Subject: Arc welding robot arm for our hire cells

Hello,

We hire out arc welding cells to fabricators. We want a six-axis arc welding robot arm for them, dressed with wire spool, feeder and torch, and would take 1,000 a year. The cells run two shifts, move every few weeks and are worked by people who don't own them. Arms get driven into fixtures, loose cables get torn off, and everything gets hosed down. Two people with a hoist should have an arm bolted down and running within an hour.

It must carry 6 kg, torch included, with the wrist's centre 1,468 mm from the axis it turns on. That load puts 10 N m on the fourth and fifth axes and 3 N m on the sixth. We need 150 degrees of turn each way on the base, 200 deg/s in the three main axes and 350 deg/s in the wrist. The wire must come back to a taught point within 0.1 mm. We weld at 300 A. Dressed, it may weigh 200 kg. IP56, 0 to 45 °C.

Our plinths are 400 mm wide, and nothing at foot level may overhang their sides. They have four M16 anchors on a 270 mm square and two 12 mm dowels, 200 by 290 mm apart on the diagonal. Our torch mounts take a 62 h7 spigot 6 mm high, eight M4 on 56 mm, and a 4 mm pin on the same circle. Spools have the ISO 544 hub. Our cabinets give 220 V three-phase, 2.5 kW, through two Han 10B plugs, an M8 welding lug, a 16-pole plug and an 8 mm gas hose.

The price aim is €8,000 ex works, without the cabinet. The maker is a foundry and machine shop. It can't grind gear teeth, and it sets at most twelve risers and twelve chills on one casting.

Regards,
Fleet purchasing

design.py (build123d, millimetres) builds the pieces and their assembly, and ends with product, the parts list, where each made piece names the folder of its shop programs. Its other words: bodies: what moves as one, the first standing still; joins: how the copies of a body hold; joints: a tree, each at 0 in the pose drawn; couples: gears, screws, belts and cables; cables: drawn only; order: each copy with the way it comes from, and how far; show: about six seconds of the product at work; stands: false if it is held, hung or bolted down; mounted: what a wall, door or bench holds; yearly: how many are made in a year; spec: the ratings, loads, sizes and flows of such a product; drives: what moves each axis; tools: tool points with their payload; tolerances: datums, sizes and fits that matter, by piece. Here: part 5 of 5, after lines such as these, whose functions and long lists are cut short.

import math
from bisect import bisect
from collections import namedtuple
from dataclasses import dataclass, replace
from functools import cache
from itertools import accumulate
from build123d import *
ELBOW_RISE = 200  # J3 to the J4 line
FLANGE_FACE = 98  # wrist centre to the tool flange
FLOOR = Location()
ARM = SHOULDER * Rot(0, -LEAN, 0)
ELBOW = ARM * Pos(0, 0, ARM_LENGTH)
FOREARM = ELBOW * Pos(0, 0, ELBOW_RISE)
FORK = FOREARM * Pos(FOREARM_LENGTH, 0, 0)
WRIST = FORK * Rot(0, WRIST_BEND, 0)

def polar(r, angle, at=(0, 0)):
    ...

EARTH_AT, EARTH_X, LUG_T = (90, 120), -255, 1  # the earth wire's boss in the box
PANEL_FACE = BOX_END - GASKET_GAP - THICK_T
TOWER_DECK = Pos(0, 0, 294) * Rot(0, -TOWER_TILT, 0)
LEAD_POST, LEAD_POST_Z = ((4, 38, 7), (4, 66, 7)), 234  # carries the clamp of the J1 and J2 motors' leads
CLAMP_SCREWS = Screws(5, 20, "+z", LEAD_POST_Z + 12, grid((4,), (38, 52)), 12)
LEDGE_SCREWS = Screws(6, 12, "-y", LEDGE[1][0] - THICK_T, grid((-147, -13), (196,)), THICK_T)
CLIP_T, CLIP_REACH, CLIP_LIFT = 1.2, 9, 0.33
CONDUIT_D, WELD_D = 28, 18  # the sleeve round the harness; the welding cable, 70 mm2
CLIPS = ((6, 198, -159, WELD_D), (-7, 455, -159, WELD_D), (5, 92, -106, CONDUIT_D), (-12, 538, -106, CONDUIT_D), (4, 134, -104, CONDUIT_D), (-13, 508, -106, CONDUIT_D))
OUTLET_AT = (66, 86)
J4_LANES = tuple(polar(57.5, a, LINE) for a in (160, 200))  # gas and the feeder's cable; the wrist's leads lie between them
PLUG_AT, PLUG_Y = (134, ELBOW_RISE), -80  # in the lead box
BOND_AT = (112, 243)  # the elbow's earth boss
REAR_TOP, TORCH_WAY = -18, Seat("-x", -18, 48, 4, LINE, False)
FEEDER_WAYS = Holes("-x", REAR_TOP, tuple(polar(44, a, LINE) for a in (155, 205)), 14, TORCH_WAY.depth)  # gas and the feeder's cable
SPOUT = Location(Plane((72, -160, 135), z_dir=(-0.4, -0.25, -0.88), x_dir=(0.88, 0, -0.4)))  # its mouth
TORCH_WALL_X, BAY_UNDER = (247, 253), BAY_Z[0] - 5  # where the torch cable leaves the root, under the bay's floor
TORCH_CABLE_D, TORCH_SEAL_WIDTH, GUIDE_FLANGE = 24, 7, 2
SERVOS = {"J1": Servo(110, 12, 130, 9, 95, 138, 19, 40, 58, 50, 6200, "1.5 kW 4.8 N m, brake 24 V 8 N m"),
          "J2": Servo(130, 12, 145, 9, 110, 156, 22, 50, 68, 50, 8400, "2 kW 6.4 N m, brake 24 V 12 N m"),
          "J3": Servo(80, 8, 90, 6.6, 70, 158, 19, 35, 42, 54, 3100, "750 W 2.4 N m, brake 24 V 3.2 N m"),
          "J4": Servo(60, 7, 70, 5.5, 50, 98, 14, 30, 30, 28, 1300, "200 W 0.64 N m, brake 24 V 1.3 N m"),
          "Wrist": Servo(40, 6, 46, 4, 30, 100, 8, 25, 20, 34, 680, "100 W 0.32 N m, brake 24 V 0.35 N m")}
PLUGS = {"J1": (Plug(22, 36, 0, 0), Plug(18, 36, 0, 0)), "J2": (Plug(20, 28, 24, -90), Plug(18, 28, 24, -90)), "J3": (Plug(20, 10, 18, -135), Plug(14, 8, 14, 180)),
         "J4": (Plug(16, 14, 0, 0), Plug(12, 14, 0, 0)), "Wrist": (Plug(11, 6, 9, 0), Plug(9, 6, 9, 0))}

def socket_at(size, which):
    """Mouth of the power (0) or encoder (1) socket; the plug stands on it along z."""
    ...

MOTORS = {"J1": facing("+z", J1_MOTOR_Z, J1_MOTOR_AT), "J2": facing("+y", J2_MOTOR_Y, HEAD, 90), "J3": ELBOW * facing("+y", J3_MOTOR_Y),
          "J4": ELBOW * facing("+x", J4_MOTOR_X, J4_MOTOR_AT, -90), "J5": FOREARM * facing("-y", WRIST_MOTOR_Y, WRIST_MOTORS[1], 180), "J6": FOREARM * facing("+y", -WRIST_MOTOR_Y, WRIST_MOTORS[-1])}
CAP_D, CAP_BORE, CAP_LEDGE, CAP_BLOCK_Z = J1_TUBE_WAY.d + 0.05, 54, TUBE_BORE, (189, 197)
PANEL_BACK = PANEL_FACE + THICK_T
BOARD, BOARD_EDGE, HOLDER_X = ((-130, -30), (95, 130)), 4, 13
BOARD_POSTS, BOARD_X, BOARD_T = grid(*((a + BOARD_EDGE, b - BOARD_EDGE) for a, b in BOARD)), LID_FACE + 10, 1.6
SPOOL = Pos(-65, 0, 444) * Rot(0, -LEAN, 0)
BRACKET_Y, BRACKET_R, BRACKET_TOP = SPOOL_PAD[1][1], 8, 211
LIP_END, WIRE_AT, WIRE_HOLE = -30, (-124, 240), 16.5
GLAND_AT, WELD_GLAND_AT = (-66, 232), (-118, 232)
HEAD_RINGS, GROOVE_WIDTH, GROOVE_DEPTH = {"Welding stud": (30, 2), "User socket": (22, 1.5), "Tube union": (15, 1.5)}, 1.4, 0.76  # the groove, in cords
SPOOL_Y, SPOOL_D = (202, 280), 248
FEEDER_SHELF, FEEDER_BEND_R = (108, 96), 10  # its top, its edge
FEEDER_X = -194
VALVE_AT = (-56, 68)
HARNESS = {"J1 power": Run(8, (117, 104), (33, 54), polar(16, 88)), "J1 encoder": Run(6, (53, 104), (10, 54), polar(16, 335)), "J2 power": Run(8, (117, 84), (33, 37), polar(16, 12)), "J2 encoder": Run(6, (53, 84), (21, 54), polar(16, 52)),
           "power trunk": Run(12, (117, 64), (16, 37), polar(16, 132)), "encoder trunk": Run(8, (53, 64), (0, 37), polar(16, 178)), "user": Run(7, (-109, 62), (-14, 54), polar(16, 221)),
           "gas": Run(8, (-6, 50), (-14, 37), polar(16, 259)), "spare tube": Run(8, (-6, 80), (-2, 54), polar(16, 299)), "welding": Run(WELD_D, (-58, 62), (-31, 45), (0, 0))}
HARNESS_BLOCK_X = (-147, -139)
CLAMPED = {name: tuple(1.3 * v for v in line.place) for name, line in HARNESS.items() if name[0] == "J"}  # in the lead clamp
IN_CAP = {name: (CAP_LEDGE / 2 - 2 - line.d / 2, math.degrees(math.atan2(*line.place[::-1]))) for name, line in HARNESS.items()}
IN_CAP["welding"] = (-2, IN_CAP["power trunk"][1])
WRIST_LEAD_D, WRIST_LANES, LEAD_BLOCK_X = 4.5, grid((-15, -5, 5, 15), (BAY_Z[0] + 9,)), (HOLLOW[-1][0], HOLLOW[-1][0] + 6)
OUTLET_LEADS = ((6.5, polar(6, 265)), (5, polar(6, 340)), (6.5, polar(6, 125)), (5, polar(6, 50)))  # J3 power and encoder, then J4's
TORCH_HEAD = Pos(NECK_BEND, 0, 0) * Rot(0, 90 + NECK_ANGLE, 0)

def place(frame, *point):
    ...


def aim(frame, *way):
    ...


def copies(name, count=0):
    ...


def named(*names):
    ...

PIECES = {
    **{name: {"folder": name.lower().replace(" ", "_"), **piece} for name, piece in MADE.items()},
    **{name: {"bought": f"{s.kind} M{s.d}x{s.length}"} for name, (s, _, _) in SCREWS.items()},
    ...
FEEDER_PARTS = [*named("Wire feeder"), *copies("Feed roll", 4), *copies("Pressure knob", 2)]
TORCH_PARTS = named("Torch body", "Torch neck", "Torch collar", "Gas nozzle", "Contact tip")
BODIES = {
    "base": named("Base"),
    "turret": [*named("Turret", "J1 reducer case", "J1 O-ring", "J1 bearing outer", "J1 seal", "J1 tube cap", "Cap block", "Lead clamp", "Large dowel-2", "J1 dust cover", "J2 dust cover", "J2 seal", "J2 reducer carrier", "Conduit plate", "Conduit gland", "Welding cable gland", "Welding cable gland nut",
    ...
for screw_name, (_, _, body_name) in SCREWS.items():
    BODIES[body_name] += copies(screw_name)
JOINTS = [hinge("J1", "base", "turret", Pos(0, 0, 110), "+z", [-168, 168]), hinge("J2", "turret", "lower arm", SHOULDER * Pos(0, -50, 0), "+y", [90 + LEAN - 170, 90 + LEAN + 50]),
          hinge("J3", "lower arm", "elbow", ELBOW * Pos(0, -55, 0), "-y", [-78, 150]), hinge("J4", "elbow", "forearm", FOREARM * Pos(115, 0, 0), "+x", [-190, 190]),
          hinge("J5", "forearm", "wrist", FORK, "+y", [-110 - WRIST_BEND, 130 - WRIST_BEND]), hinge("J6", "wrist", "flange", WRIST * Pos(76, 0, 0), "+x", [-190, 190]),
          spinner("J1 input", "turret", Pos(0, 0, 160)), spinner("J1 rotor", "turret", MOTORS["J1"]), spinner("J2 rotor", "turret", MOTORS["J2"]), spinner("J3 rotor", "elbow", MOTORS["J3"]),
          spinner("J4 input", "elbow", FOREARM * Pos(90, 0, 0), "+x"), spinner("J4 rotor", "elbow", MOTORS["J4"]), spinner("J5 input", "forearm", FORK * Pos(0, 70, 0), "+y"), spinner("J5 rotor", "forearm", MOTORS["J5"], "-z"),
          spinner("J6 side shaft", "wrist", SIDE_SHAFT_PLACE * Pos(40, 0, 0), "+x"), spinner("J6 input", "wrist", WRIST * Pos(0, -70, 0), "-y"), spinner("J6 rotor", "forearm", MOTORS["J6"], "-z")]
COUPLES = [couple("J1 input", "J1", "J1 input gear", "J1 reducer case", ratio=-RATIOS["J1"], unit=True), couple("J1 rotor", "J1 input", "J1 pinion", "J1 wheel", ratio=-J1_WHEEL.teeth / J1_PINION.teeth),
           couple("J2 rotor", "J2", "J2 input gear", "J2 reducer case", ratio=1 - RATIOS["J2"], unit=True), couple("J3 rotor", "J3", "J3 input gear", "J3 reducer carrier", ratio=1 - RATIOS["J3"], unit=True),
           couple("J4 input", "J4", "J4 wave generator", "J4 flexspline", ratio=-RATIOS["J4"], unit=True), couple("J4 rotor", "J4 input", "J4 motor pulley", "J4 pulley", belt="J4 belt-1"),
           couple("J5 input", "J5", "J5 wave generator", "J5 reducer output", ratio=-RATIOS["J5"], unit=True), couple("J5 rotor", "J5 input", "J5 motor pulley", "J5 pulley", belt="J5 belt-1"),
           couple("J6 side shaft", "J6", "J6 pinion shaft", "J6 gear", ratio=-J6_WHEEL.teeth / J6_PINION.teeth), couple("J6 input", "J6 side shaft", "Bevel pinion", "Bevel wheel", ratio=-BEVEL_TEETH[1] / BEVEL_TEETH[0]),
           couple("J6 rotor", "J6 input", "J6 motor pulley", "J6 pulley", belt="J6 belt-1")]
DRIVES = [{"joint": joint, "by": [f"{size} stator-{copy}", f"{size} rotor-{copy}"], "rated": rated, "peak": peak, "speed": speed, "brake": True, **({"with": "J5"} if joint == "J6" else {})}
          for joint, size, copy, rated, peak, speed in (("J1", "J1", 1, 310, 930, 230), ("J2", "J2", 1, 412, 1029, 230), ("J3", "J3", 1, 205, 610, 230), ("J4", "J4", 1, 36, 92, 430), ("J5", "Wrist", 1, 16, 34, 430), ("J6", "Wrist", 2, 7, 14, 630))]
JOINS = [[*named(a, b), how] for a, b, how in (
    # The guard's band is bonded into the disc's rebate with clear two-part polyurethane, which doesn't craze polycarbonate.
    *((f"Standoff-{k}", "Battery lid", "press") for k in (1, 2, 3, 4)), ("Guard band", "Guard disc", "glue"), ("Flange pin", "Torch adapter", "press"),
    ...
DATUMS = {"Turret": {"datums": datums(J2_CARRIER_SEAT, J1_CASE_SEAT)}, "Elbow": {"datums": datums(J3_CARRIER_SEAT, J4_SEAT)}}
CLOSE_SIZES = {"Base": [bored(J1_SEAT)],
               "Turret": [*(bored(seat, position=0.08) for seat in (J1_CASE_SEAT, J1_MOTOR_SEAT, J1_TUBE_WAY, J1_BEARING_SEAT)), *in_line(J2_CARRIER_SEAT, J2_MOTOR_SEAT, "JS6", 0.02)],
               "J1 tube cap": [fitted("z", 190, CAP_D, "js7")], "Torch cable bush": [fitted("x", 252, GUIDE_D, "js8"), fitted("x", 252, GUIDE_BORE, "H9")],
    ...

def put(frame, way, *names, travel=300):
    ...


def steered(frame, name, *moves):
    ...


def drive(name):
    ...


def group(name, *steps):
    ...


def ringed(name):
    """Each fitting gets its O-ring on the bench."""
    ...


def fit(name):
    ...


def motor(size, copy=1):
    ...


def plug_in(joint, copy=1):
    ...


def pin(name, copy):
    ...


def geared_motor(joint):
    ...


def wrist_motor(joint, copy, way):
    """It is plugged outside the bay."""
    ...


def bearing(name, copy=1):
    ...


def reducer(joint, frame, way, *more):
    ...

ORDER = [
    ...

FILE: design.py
    group("turret", ["Turret"], put(FLOOR, "-z", "J1 tube cap"), put(FLOOR, "-z", "J1 seal"), put(FLOOR, "-y", "J2 seal"), pin("Large dowel", 2), put(FLOOR, "-z", "@J1 reducer"), *drive("J1 case screw")),
    put(FLOOR, "+z", "@turret"), *drive("J1 carrier screw"), *drive("J1 grease plug, thread lock"), put(FLOOR, "+z", "Cap block"), put(FLOOR, "+z", "Lead clamp"), *drive("Clamp screw, nylon patch lock"),
    group("J1 motor", motor("J1"), put(FLOOR, "-z", "J1 pinion"), *drive("J1 pinion set screw, thread lock")), put(FLOOR, "+z", "@J1 motor", travel=400), *drive("J1 motor screw"), *plug_in("J1"),
    reducer("J2", ARM, "-y"), reducer("J3", ARM, "-y"),
    group("arm", ["Lower arm"], pin("Small dowel", 4), pin("Small dowel", 1), put(ARM, "+y", "@J2 reducer"), *drive("J2 case screw"), put(ARM, "+y", "@J3 reducer"), *drive("J3 case screw"), *drive("Grease plug, thread lock")),
    put(ARM, "-y", "@arm"), *drive("J2 carrier screw"), *geared_motor("J2"),
    group("elbow", ["Elbow"], put(ELBOW, "-y", "J3 seal"), pin("Large dowel", 3), put(ELBOW, "+x", "J4 seal"), put(ELBOW, "-y", "Harness plug"), *drive("Plug screw, nylon patch lock"), put(ELBOW, "-y", "Earth lug-2"), *drive("Elbow earth screw, thread lock")),
    put(ELBOW, "+y", "@elbow"), put(ELBOW, "+y", "J3 washer ring"), *drive("J3 carrier screw"), *geared_motor("J3"),
    put(ELBOW, "+x", *motor("J4")), *drive("J4 motor screw, thread lock"), *plug_in("J4"), put(ELBOW, "-x", "J4 motor pulley"), *drive("J4 motor pulley set screw, thread lock"),
    group("forearm", ["Forearm"], steered(FOREARM, "Lead block", (-20, 0, 0), (0, 0, -WRIST_LANES[0][1]), (-150, 0, 0)), put(FOREARM, "-x", "Torch cable bush"), put(FOREARM, "-x", "Torch cable seal"), put(FOREARM, "-x", "J4 wear sleeve"), pin("Small dowel", 2),
          put(FOREARM, "-x", "J4 cable sleeve"), put(FOREARM, "-x", "J4 circular spline", "J4 flexspline", "J4 wave generator"), *drive("J4 output screw")),
    put(FOREARM, "+x", "@forearm"), *drive("J4 case screw"), put(FOREARM, "-x", "J4 pulley"), *drive("J4 pulley screw, thread lock"), {"put": named("J4 belt"), "in_place": "wound"},
    # The side shaft stands on its head while each 688 is pressed on by its inner ring; the sleeve, its seats wetted with retaining compound, slips on between the two.
    group("side shaft", ["J6 pinion shaft"], put(WRIST, "-x", *bearing("Small bearing", 2)), put(WRIST, "-x", "Eccentric sleeve"), put(WRIST, "-x", *bearing("Small bearing")), put(WRIST, "-x", "Bevel ring")),
    group("outer ring", ["Outer ring"], put(WRIST, "+x", "J6 front seal")),
    group("wrist", ["Wrist housing"], put(WRIST, "-y", "Bevel wheel"), put(WRIST, "+x", "@side shaft"), put(WRIST, "-y", "Bevel wheel pin"), pin("Small dowel", 3), put(WRIST, "+x", "J6 rear seal"), put(WRIST, "+x", "J6 gear"),
          put(WRIST, "+x", *bearing("J6 bearing")), put(WRIST, "+x", "Tool flange"), *drive("Flange screw, thread lock"), put(WRIST, "+x", "@outer ring"), *drive("Outer ring screw, thread lock")),
    put(WRIST, "+x", "@wrist"), put(FORK, "+y", "J5 reducer case", "J5 reducer output", "J5 wave generator"), *drive("J5 case screw"),
    *drive("J5 output screw"), steered(WRIST, "J5 screw cap", (0, -30, 0), (-150, 0, 0)),
    # The input shaft gets its two 6900 and the trunnion in the same way as the side shaft.
    group("bearing trunnion", ["Trunnion"], put(WRIST, "+y", *bearing("J5 bearing"))),
    group("trunnion", ["J6 input shaft"], put(WRIST, "+y", *bearing("Input bearing", 2)), put(WRIST, "+y", "@bearing trunnion"), put(WRIST, "+y", *bearing("Input bearing")), put(WRIST, "+y", "Bevel pinion"),
          put(WRIST, "+z", "Bevel pinion pin"), put(WRIST, "+z", "Pin hole plug")),
    put(WRIST, "-y", "@trunnion"), *drive("Trunnion screw, thread lock"),
    # Both of J6's pairs are in mesh now: the sleeve is set through the two slots and locked, and the gears are greased.
    *drive("Sleeve set screw, thread lock"), put(WRIST, "-y", "Tommy hole plug"), put(WRIST, "-y", "Fork plug"),
    put(WRIST, "-y", "J6 pulley"), *drive("J6 pulley screw, thread lock"), put(FORK, "+y", "J5 pulley"), *drive("J5 pulley set screw, thread lock"),
    *wrist_motor("J5", 1, "+y"), *wrist_motor("J6", 2, "-y"),
    put(FOREARM, "+y", "Forearm gasket-1"), put(FOREARM, "+y", "Forearm left cover"), *drive("Left cover screw, thread lock"), put(FOREARM, "-y", "Forearm gasket-2"), put(FOREARM, "-y", "Forearm right cover"), *drive("Right cover screw, thread lock"),
    put(ELBOW, "-x", "Rear cover gasket"), put(ELBOW, "-x", "Elbow rear cover"), *drive("Rear cover screw, thread lock"), put(ELBOW, "-x", "Torch cable grommet", *copies("Small grommet", 2), travel=30),
    put(ELBOW, "-y", "Lead cover gasket"), put(ELBOW, "-y", "Elbow lead cover"), *drive("Lead cover screw, thread lock"), put(ELBOW * SPOUT, "+z", "Spout bush", travel=30),
    put(ELBOW, "+y", "Lead outlet"), *drive("Outlet screw, nylon patch lock"), put(ELBOW, "+y", "Outlet insert"), put(ARM, "-y", *copies("Cable clip", 2), *copies("Conduit clip", 4)), *drive("Clip screw, thread lock"),
    group("conduit plate", ["Conduit plate"], put(FLOOR, "-y", "Conduit gland"), *drive("Gland screw, thread lock"), *fit("Welding cable gland")), put(FLOOR, "-y", "@conduit plate"), *drive("Conduit plate screw, thread lock"),
    put(TOWER_DECK, "+z", "J1 dust cover", travel=120), *drive("J1 cover screw, nylon patch lock"), put(FLOOR, "+y", "J2 dust cover"), *drive("J2 cover screw, nylon patch lock"),
    *(step for name in HEAD_RINGS for step in ringed(name)),
    group("panel", ["Connector plate"], put(FLOOR, "-x", *copies("Socket gasket", 2)), put(FLOOR, "-x", "Power socket", "Encoder socket"), *drive("Socket screw, thread lock"), *fit("Welding stud"), *fit("User socket"), *fit("Tube union")),
    group("battery lid", ["Battery lid"], put(FLOOR, "+x", *copies("Standoff", 4)), put(FLOOR, "+x", "Encoder battery board"), *drive("Board screw, thread lock")),
    put(FLOOR, "-x", "Harness block"), put(FLOOR, "-x", "Earth lug"), *drive("Earth screw, thread lock"),
    put(FLOOR, "-x", "Panel gasket"), put(FLOOR, "-x", "@panel"), *drive("Panel screw, thread lock"), put(FLOOR, "-x", "Battery lid gasket"), put(FLOOR, "-x", *copies("Lid spacer", 4)),
    put(FLOOR, "-x", "@battery lid"), put(FLOOR, "-x", *copies("Lid sealing washer", 4)), *drive("Battery lid screw, nylon patch lock"),
    put(FLOOR, "-z", "Belly gasket"), put(FLOOR, "-z", "Belly plate"), *drive("Belly screw, thread lock"),
    group("feeder", ["Feeder bracket"], put(ELBOW, "+z", *FEEDER_PARTS), *drive("Feeder screw, thread lock"), put(ELBOW, "+z", "Gas valve"), *drive("Valve screw, thread lock")), put(ELBOW, "-x", "@feeder"), *drive("Feeder bracket screw, thread lock"),
    group("guard", ["Guard disc"], put(SPOOL, "+y", "Guard band")),
    group("spool holder", ["Spool bracket"], put(SPOOL, "+y", "Spool hub"), *drive("Hub screw, thread lock"), *fit("Wire conduit fitting")),
    put(SPOOL, "+y", "@spool holder"), *drive("Spool bracket screw, thread lock"), put(SPOOL, "+y", "@guard"), *drive("Guard screw, nylon patch lock"), put(SPOOL, "+y", "Wire spool"), put(SPOOL, "+y", "Spool nut"),
    group("adapter", ["Torch adapter"], put(WRIST, "-x", "Flange pin")), put(WRIST, "+x", "@adapter"), *drive("Adapter screw, thread lock"), put(WRIST, "+x", *TORCH_PARTS), *drive("Torch screw, thread lock")]

# ---------------------------------------------------------------- cables
# Supply, from the cabinet (left out), which holds the fuses, the six servo drives and the two-channel stop circuit that cuts them and drops the brakes:
#   220 V three-phase from each drive, power socket: J1 6 A (18 peak) and J2 7.5 A (22 peak) on the 40 A pins, J3 4 A (12 peak) on doubled 10 A pins, J4 1.6 A, J5 and J6 1 A each.
#   Earth, power socket: a wire to the base, one by the power trunk to the elbow, and a core in each power lead to the motor's case, which is screwed to its link.
#   24 V 4 A for the six brakes, power socket: a switched pin each and two common returns, then a pair in each power lead.
#   5 V 1.2 A and a serial pair for each encoder, encoder socket. The battery board adds 3.6 V there, which keeps the turns counted with the power off.
#   24 V 5 A from the welding source for feeder motor, gas valve and shock sensor, user socket.
#   350 A welding current: stud, 70 mm2 welding cable (355 A at 100% duty), feeder, torch cable, contact tip. It returns by the work lead.
# J1 and J2 have their leads straight from the sockets. J3 to J6 share two trunks up to the plug in the elbow's lead box, and have leads from there.
FRAMES = {"base": FLOOR, "turret": FLOOR, "lower arm": ARM, "elbow": ELBOW, "forearm": FOREARM, "wrist": WRIST, "flange": WRIST}


def way(body, *points, frame=None):
    """Points in a link's frame; three more numbers give the cable's direction there."""
    frame = FRAMES[body] if frame is None else frame
    return [(body, Vector(place(frame, *p[:3])), Vector(aim(frame, *p[3:])) if p[3:] else None) for p in points]


def cable(d, *legs, finish="black rubber"):
    stops = [stop for leg in legs for stop in leg]
    chords = [b[1] - a[1] for a, b in zip(stops, stops[1:])]
    headings = [chords[0], *(a.normalized() * b.length + b.normalized() * a.length for a, b in zip(chords, chords[1:])), chords[-1]]
    return {"d": d, "finish": finish, "through": [[body, [round(v, 1) for v in p], [round(v, 3) for v in (given or free).normalized()]] for (body, p, given), free in zip(stops, headings)]}


def bow(name, y, z):
    """Out to this point of the box, and back to the line's lane."""
    _, (y0, z0), (y1, z1), _ = HARNESS[name]
    return (-236, (y0 + y) / 2, (z0 + z) / 2, 6, y - y0, z - z0), (-206, y, z, 1, 0, 0), (-176, (y + y1) / 2, (z + z1) / 2, 6, y1 - y, z1 - z)


def up_j1(name, x):
    """From the connector plate through the harness block, round a spiral under the deck, up the J1 tube and through its cap."""
    _, start, lane, (a, b) = HARNESS[name]
    up, out = polar(math.hypot(a, b), math.degrees(math.atan2(b, a)) + 90 - BELLY_SPIRAL[-1][1])
    spiral = [(*polar(r + out, angle, polar(BELLY_REACH - r, BELLY_TOWARD)), z + up, *polar(1, angle + 90), slope) for r, angle, z, slope in BELLY_SPIRAL]
    return (way("base", (x, *start, 1, 0, 0), *SERVICE_BOWS.get(name, ()), *((level, *lane, 1, 0, 0) for level in HARNESS_BLOCK_X))
            + way("base", (FAN_X, *FAN[name], 1, -0.3, 0), *spiral, (a, b, 80, 0, 0, 1))
            + way("turret", *((*polar(*IN_CAP[name]), z, 0, 0, 1) for z in CAP_BLOCK_Z)))


def line(name, x, *legs, **look):
    return cable(HARNESS[name].d, up_j1(name, x), *legs, **look)


def in_clamp(name):
    return way("turret", *((*CLAMPED[name], z, 0, 0, 1) for z in (LEAD_POST_Z, CLAMP_SCREWS.level)))


def to_socket(body, joint, which):
    """Into the back of the motor's plug."""
    size = joint if joint in SERVOS else "Wrist"
    plug = PLUGS[size][which]
    return way(body, (plug.tail, 0, plug.rise, *((-1, 0, 0) if plug.tail else (0, 0, -1))), frame=MOTORS[joint] * socket_at(size, which))


def to_gland(name, high):
    """Out of the port to the back of the conduit gland."""
    a, b = BUNDLE[name]
    return way("turret", (-18 + a, -50 + 0.3 * a, high), (-49 + a, -90, 234 + b), (GLAND_AT[0] + a, -140, GLAND_AT[1] + b, 0, -1, 0), (GLAND_AT[0] + a, LEDGE_SCREWS.level - 2, GLAND_AT[1] + b, 0, -1, 0))


def in_clip(k):
    x, z, y, d = CLIPS[k]
    return [(x, y - CLIP_LIFT * d, z + side * 6, 0, 0, 1) for side in (-1, 1)]


def from_spout(name):
    a, b = BUNDLE[name]
    return way("elbow", (-b, a, -50, 0, 0, -1), frame=ELBOW * SPOUT)


def to_plug(name, a, b):
    return cable(HARNESS[name].d, from_spout(name), way("elbow", (PLUG_AT[0] + a, PLUG_Y - 26, PLUG_AT[1] + b, 0.6, 1, 0.1)))


def to_outlet(k):
    """From the plug down the duct and across the neck."""
    a, b = OUTLET_LEADS[k][1]
    x, z = OUTLET_AT[0] + a, OUTLET_AT[1] + b
    return way("elbow", (PLUG_AT[0] - 14, PLUG_Y - 6 - 5 * k, PLUG_AT[1] - 13, -1, 0, -0.6), (95 + a, -68 - 0.5 * b, 152), (94 + a, -36 - 0.7 * b, 112 - 0.7 * b), (78 + a, 4, 90 - b / 4), (x, 40, z, 0, 1, 0), (x, 63, z, 0, 1, 0))


def out_at_rear(k):
    """Past the J4 reducer and its belt, and out through a grommet of the rear cover."""
    inside, outside = J4_LANES[k], FEEDER_WAYS.points[k]
    return way("elbow", (77, *inside, -1, 0, 0), (32, *inside, -1, 0, 0), *((x, *outside, -1, 0, 0) for x in (REAR_TOP + 6, REAR_TOP - 2)))


def through_j4(k):
    """From the plug back to the rear cover, and forward through the sleeve beside the torch cable."""
    z, (a, b) = (-9.5, -4.5, 4.5, 9.5)[k], polar(19, 204 - 16 * k)
    return (way("elbow", (PLUG_AT[0] - 14, PLUG_Y - 6, ELBOW_RISE + z, -1, 0.3, 0), (96, -69, ELBOW_RISE + z), (76, -57, ELBOW_RISE + z, -1, 0, 0), (12, -57, ELBOW_RISE + z, -1, 0, 0), (-8, -38, ELBOW_RISE + (z + b) / 2), (11, a, ELBOW_RISE + b, 1, 0, 0))
            + way("forearm", (134, a, b, 1, 0, 0), (180, -34 + 9 * k, 14 + 7 * k), *((x, *WRIST_LANES[k], 1, 0, 0) for x in LEAD_BLOCK_X)))


EARTH_WIRE = "green and yellow rubber"
SOCKET_BACK, STUD_BACK = PANEL_FACE + 16, PANEL_BACK + 8
# Between the harness block and the cap's block each line has 0.7 to 0.9 m to take J1's turn: 240 degrees a metre at most.
# The lines fan out under the deck, (y, z) at FAN_X, and gather into a bundle that spirals in to the tube
FAN_X, FAN = -30, {"J1 power": (-70, 52), "J1 encoder": (-84, 64), "J2 power": (-52, 14), "J2 encoder": (-54, 22), "power trunk": (-88, 36), "encoder trunk": (-104, 52),
                   "user": (-116, 52), "gas": (-62, 14), "spare tube": (-64, 40), "welding": (-96, 20)}
BELLY_REACH, BELLY_TOWARD = 120, 60  # the spiral's two arcs meet so far out, at this angle
BELLY_SPIRAL = ((114, -30, 46, 0), (114, BELLY_TOWARD, 46, 0), (52, 128, 39, -0.15), (52, 195, 29, 0))  # the arc's radius, angle on it, z and slope
# With the welding lug undone through the battery lid's window, these let the connector plate come off by 75 mm.
SERVICE_BOWS = {"power trunk": ((-226, 117, 100, 0, 0, 1), (-206, 66, 136, 0.3, -1, 0), (-186, 16, 78, 0, 0, -1)),
                **{name: bow(name, *at) for name, at in (("J1 power", (108, 36)), ("J2 power", (42, 112)), ("J1 encoder", (-20, 126)), ("J2 encoder", (-4, 128)), ("encoder trunk", (-6, 112)),
                                                         ("user", (-64, 120)), ("gas", (-30, 110)), ("spare tube", (-48, 118)))}}
BUNDLE = {"power trunk": polar(6, 135), "encoder trunk": polar(8, 228), "user": polar(8.5, 284), "gas": polar(8, 340), "spare tube": polar(8, 42)}  # 24 across, in the conduit
VALVE_PORT_Z, FEEDER_PLUG = FEEDER_SHELF[0] + 38, (FEEDER_X + 48, 40, ELBOW_RISE - 44)
CABLES = [
    # J1 and J2: power with brake and earth, then encoder
    line("J1 power", SOCKET_BACK, in_clamp("J1 power"), way("turret", (9, 23, 291, 0, 0, 1)), to_socket("turret", "J1", 0)),
    line("J1 encoder", SOCKET_BACK, in_clamp("J1 encoder"), way("turret", (14, -18, 290)), to_socket("turret", "J1", 1)),
    line("J2 power", SOCKET_BACK, in_clamp("J2 power"), way("turret", (46, 10, 270, 1, 0.2, 0.1), (120, 20, 280), (156, 23, 324), (160, 52, 350, 0, 1, 0), (161, 110, 350, 0, 1, 0)), to_socket("turret", "J2", 0)),
    line("J2 encoder", SOCKET_BACK, in_clamp("J2 encoder"), way("turret", (40, 22, 273, 1, 0.2, 0), (124, 28, 274), (167, 25, 326), (169, 52, 350, 0, 1, 0), (188, 82, 351), (209, 112, 351, 0, 1, 0)), to_socket("turret", "J2", 1)),
    # Trunks for J3 to J6: power with brakes and earth, encoders; then the user line and the two tubes
    line("power trunk", SOCKET_BACK, to_gland("power trunk", 246)), line("encoder trunk", SOCKET_BACK, to_gland("encoder trunk", 238)), line("user", STUD_BACK, to_gland("user", 228)),
    line("gas", STUD_BACK, to_gland("gas", 236), finish="blue rubber"), line("spare tube", STUD_BACK, to_gland("spare tube", 240), finish="blue rubber"),
    # Encoder battery, with slack to take its lid off, and the base's earth wire
    cable(3, way("base", (BOARD_X + 8, BOARD[0][1] - 12, sum(BOARD[1]) / 2, 0, 1, 0), (-252, -28, 112, 1, 0, 0), (-240, -56, 120, 0, -1, 0.3), (-226, -72, 130, 1, 0, 0.4), (-214, -54, 138, 0, 1, 0), (-220, 20, 138), (-240, 44, 114), (SOCKET_BACK, 46, 108, -1, 0, 0)), finish="red rubber"),
    cable(3.5, way("base", (SOCKET_BACK, 129, 108, 1, 0, 0), (-232, 130, 102), (-218, 134, 120), (-242, 134, 128), (EARTH_X - 2.5, EARTH_AT[0] + 18, EARTH_AT[1], 0, -1, 0)), finish=EARTH_WIRE),
    # Welding cable, on up the outside of the lower arm to the feeder. It comes down onto its terminal in an arch, which opens into a round loop as J3 folds back
    line("welding", STUD_BACK, way("turret", (-10, -28, 236), (-40, -68, 242), (-98, -98, 236), (WELD_GLAND_AT[0], -136, WELD_GLAND_AT[1], 0, -1, 0), (WELD_GLAND_AT[0], -170, WELD_GLAND_AT[1], 0, -1, 0), (-70, -252, 266), (124, -292, 412)),
         way("lower arm", *in_clip(0), (5, -173, 250), (2, -178, 325, 0, 0, 1), (-3, -173, 405), *in_clip(1)), way("elbow", (-14, -168, 50), (-18, -118, 174), (FEEDER_X + 74, -9, ELBOW_RISE - 6, -0.5, 0.8, -0.4))),
    # The conduit, a wrap-around sleeve with a bore of 25, carries the trunks, the user line and the tubes through the lower arm; they are drawn only outside it
    cable(CONDUIT_D, way("turret", (GLAND_AT[0], LEDGE_SCREWS.level - 2, GLAND_AT[1], 0, -1, 0), (GLAND_AT[0], -168, GLAND_AT[1], 0, -1, 0), (-12, -252, 260), (130, -238, 366)),
          way("lower arm", *in_clip(2), *in_clip(4), (0, -122, 320), *in_clip(5), *in_clip(3)), way("elbow", (32, -168, 36)), way("elbow", (0, 0, 0, 0, 0, -1), (0, 0, -50, 0, 0, -1), frame=ELBOW * SPOUT)),
    to_plug("power trunk", -6, 9), to_plug("encoder trunk", 7, 10), to_plug("user", 8, -2), to_plug("spare tube", -6, -9),
    cable(3.5, way("elbow", (PLUG_AT[0] + 10, PLUG_Y - 18, PLUG_AT[1] + 17, 0, 0, 1), (143, -92, 234), (BOND_AT[0] + 18, PLUG_Y - 2.5, BOND_AT[1], -1, 0.2, 0)), finish=EARTH_WIRE),
    # J3 and J4: power with brake and earth, then encoder
    cable(OUTLET_LEADS[0][0], to_outlet(0), way("elbow", (62, 85, 56, -0.2, 0, -1)), to_socket("elbow", "J3", 0)),
    cable(OUTLET_LEADS[1][0], to_outlet(1), way("elbow", (70, 100, 72), (56, 150, 42, -0.2, 1, -0.6)), to_socket("elbow", "J3", 1)),
    cable(OUTLET_LEADS[2][0], to_outlet(2), way("elbow", (74, 94, 112)), to_socket("elbow", "J4", 0)),
    cable(OUTLET_LEADS[3][0], to_outlet(3), way("elbow", (104, 98, 110)), to_socket("elbow", "J4", 1)),
    # J5 and J6 likewise, each with a loop in the bay
    *(cable(WRIST_LEAD_D, through_j4(3 - k), way("forearm", (x, 30 - 4 * k, 33, 0, 1, 0), (x, 48, 49, 0, 0, 1), (x, 32, 65, 0, -1, 0), (x, -26, 46 + 10 * k, 0, -1, -0.3)), to_socket("forearm", "J5", k)) for k, x in enumerate((250, 254.5))),
    *(cable(WRIST_LEAD_D, through_j4(k), way("forearm", (251, -20 + 10 * k, 52, 0, -0.3, 1), (266, -26 + 10 * k, 69.5, 1, 0, 0), (335, -14 + 8 * k, 69, 1, 0.2, 0), (352 + 5 * k, 20, 56 - 8 * k, 0, 1, -0.4)), to_socket("forearm", "J6", k)) for k in (0, 1)),
    # The user line goes on to the feeder, and a pair from there to the gas valve
    cable(8, way("elbow", (PLUG_AT[0] - 14, PLUG_Y - 8, ELBOW_RISE - 14, -1, 0.6, -0.2), (96, -65, ELBOW_RISE - 19, -0.6, 0.8, 0)), out_at_rear(1), way("elbow", (-62, -22, 172), (-104, 26, 150), (*FEEDER_PLUG, -1, 0.1, 0.5))),
    cable(4, way("elbow", (FEEDER_X + 44, 52, ELBOW_RISE - 50, 1, 0, -0.6), (-104, 60, 124), (VALVE_AT[0] - 14, VALVE_AT[1], FEEDER_SHELF[0] + 14, 1, 0, 0))),
    # Gas to the valve, and on into the torch cable at the feeder's outlet
    cable(8, from_spout("gas"), way("elbow", (103, -122, 212), (101, -78, 220, 0, 1, 0)), out_at_rear(0), way("elbow", (-56, -20, 236), (-92, 18, 232), (-114, 56, 184), (VALVE_AT[0] - 22, VALVE_AT[1], VALVE_PORT_Z, 1, 0, -0.2))),
    cable(8, way("elbow", (VALVE_AT[0], VALVE_AT[1] - 34, VALVE_PORT_Z - 4, -0.3, -1, 0), (-84, 2, 152), (FEEDER_X + 85, 0, ELBOW_RISE - 9, -0.2, 0, 1))),
    # Torch cable: current, gas, the wire's liner and the shock sensor's pair. It turns in its grommet, seal and bush, so its whole 0.95 m take the twist; the bow in the fork is the slack for J5
    cable(TORCH_CABLE_D, way("elbow", (FEEDER_X + 92, 0, ELBOW_RISE, 1, 0, 0), (0, 0, ELBOW_RISE, 1, 0, 0)), way("forearm", (TORCH_WALL_X[1], 0, 0, 1, 0, 0), (360, 0, 0, 1, 0, 0), (530, 0, 44, 1, 0, 0)),
          way("wrist", (56, 0, 0, 1, 0, 0)), way("flange", (190, 0, 0, 1, 0, 0))),
    # The wire, from the spool into its conduit to the feeder. The conduit's loop, 1.8 m, serves the whole ranges of J2 and J3; one of 1.05 m would pull taut at 50 degrees of forward lean with J3 as drawn
    cable(1.2, way("turret", (11 - SPOOL_D / 2, WIRE_AT[1], -10, -0.1, 0, 1), (*WIRE_AT, BRACKET_TOP - 16, 0, 0, 1), (*WIRE_AT, BRACKET_TOP + 12, 0, 0, 1), frame=SPOOL), finish="copper"),
    cable(22, way("turret", (*WIRE_AT, BRACKET_TOP + 12, 0, 0, 1), frame=SPOOL), way("turret", (-287, 238, 692), (-350, 206, 724), (-442, 162, 697), (-532, 132, 615), (-594, 110, 505), (-662, 92, 410), (-756, 76, 372)),
          way("lower arm", (-846, 62, 418), (-880, 50, 520), (-860, 40, 655), (-782, 32, 795), frame=FLOOR), way("elbow", (-660, 26, 903), (-514, 22, 999), frame=FLOOR), way("elbow", (FEEDER_X - 78, 0, ELBOW_RISE, 1, 0, 0)))]


product = {
    "name": "Six-axis arc welding robot arm",
    "yearly": 1000,
    "tolerances": {name: {"general": "ISO 2768-mK", **DATUMS.get(name, {}), "features": features} for name, features in CLOSE_SIZES.items()},
    "pieces": PIECES, "bodies": BODIES, "joins": JOINS, "joints": JOINTS, "couples": COUPLES, "drives": DRIVES,
    # The 6 kg include the torch, which is drawn and weighed as well
    "tools": [{"on": "Tool flange-1", "at": place(WRIST, FLANGE_FACE, 0, 0), "payload_kg": 6}],
    "cables": CABLES, "order": ORDER,
    "show": [{"move": {"J1": -50, "J2": 55, "J3": 5, "J5": -10}, "seconds": 1.6}, {"move": {"J1": -20, "J2": 48, "J3": -6, "J4": 35, "J5": -20, "J6": -95}, "seconds": 1.3, "steady": True},
             {"move": {"J1": 25, "J2": 55, "J3": 5, "J4": -35, "J5": -10, "J6": 100}, "seconds": 1.7, "steady": True}, {"move": {"J1": 0, "J2": 0, "J3": 0, "J4": 0, "J5": 0, "J6": 0}, "seconds": 1.5}],
    "stands": False, "mounted": ["Base-1"],
    "spec": {"grams": 180000, "volts": 220, "watts": 2500, "ip": 56, "celsius": [0, 45], "mates": [["Base-1", "holes 270"], ["Tool flange-1", "PCD 56"]],
             "loads": [{"joint": joint, "newton_metres": torque} for joint, torque in (("J4", 10), ("J5", 10), ("J6", 3))],
             "flows": [{"of": "argon", "bar": 0.1, "in": place(WRIST, 222, 0, 0), "out": place(WRIST * TORCH_HEAD, 0, 0, 96), "bore": 2}]},  # through the torch, up to the collar's holes
}
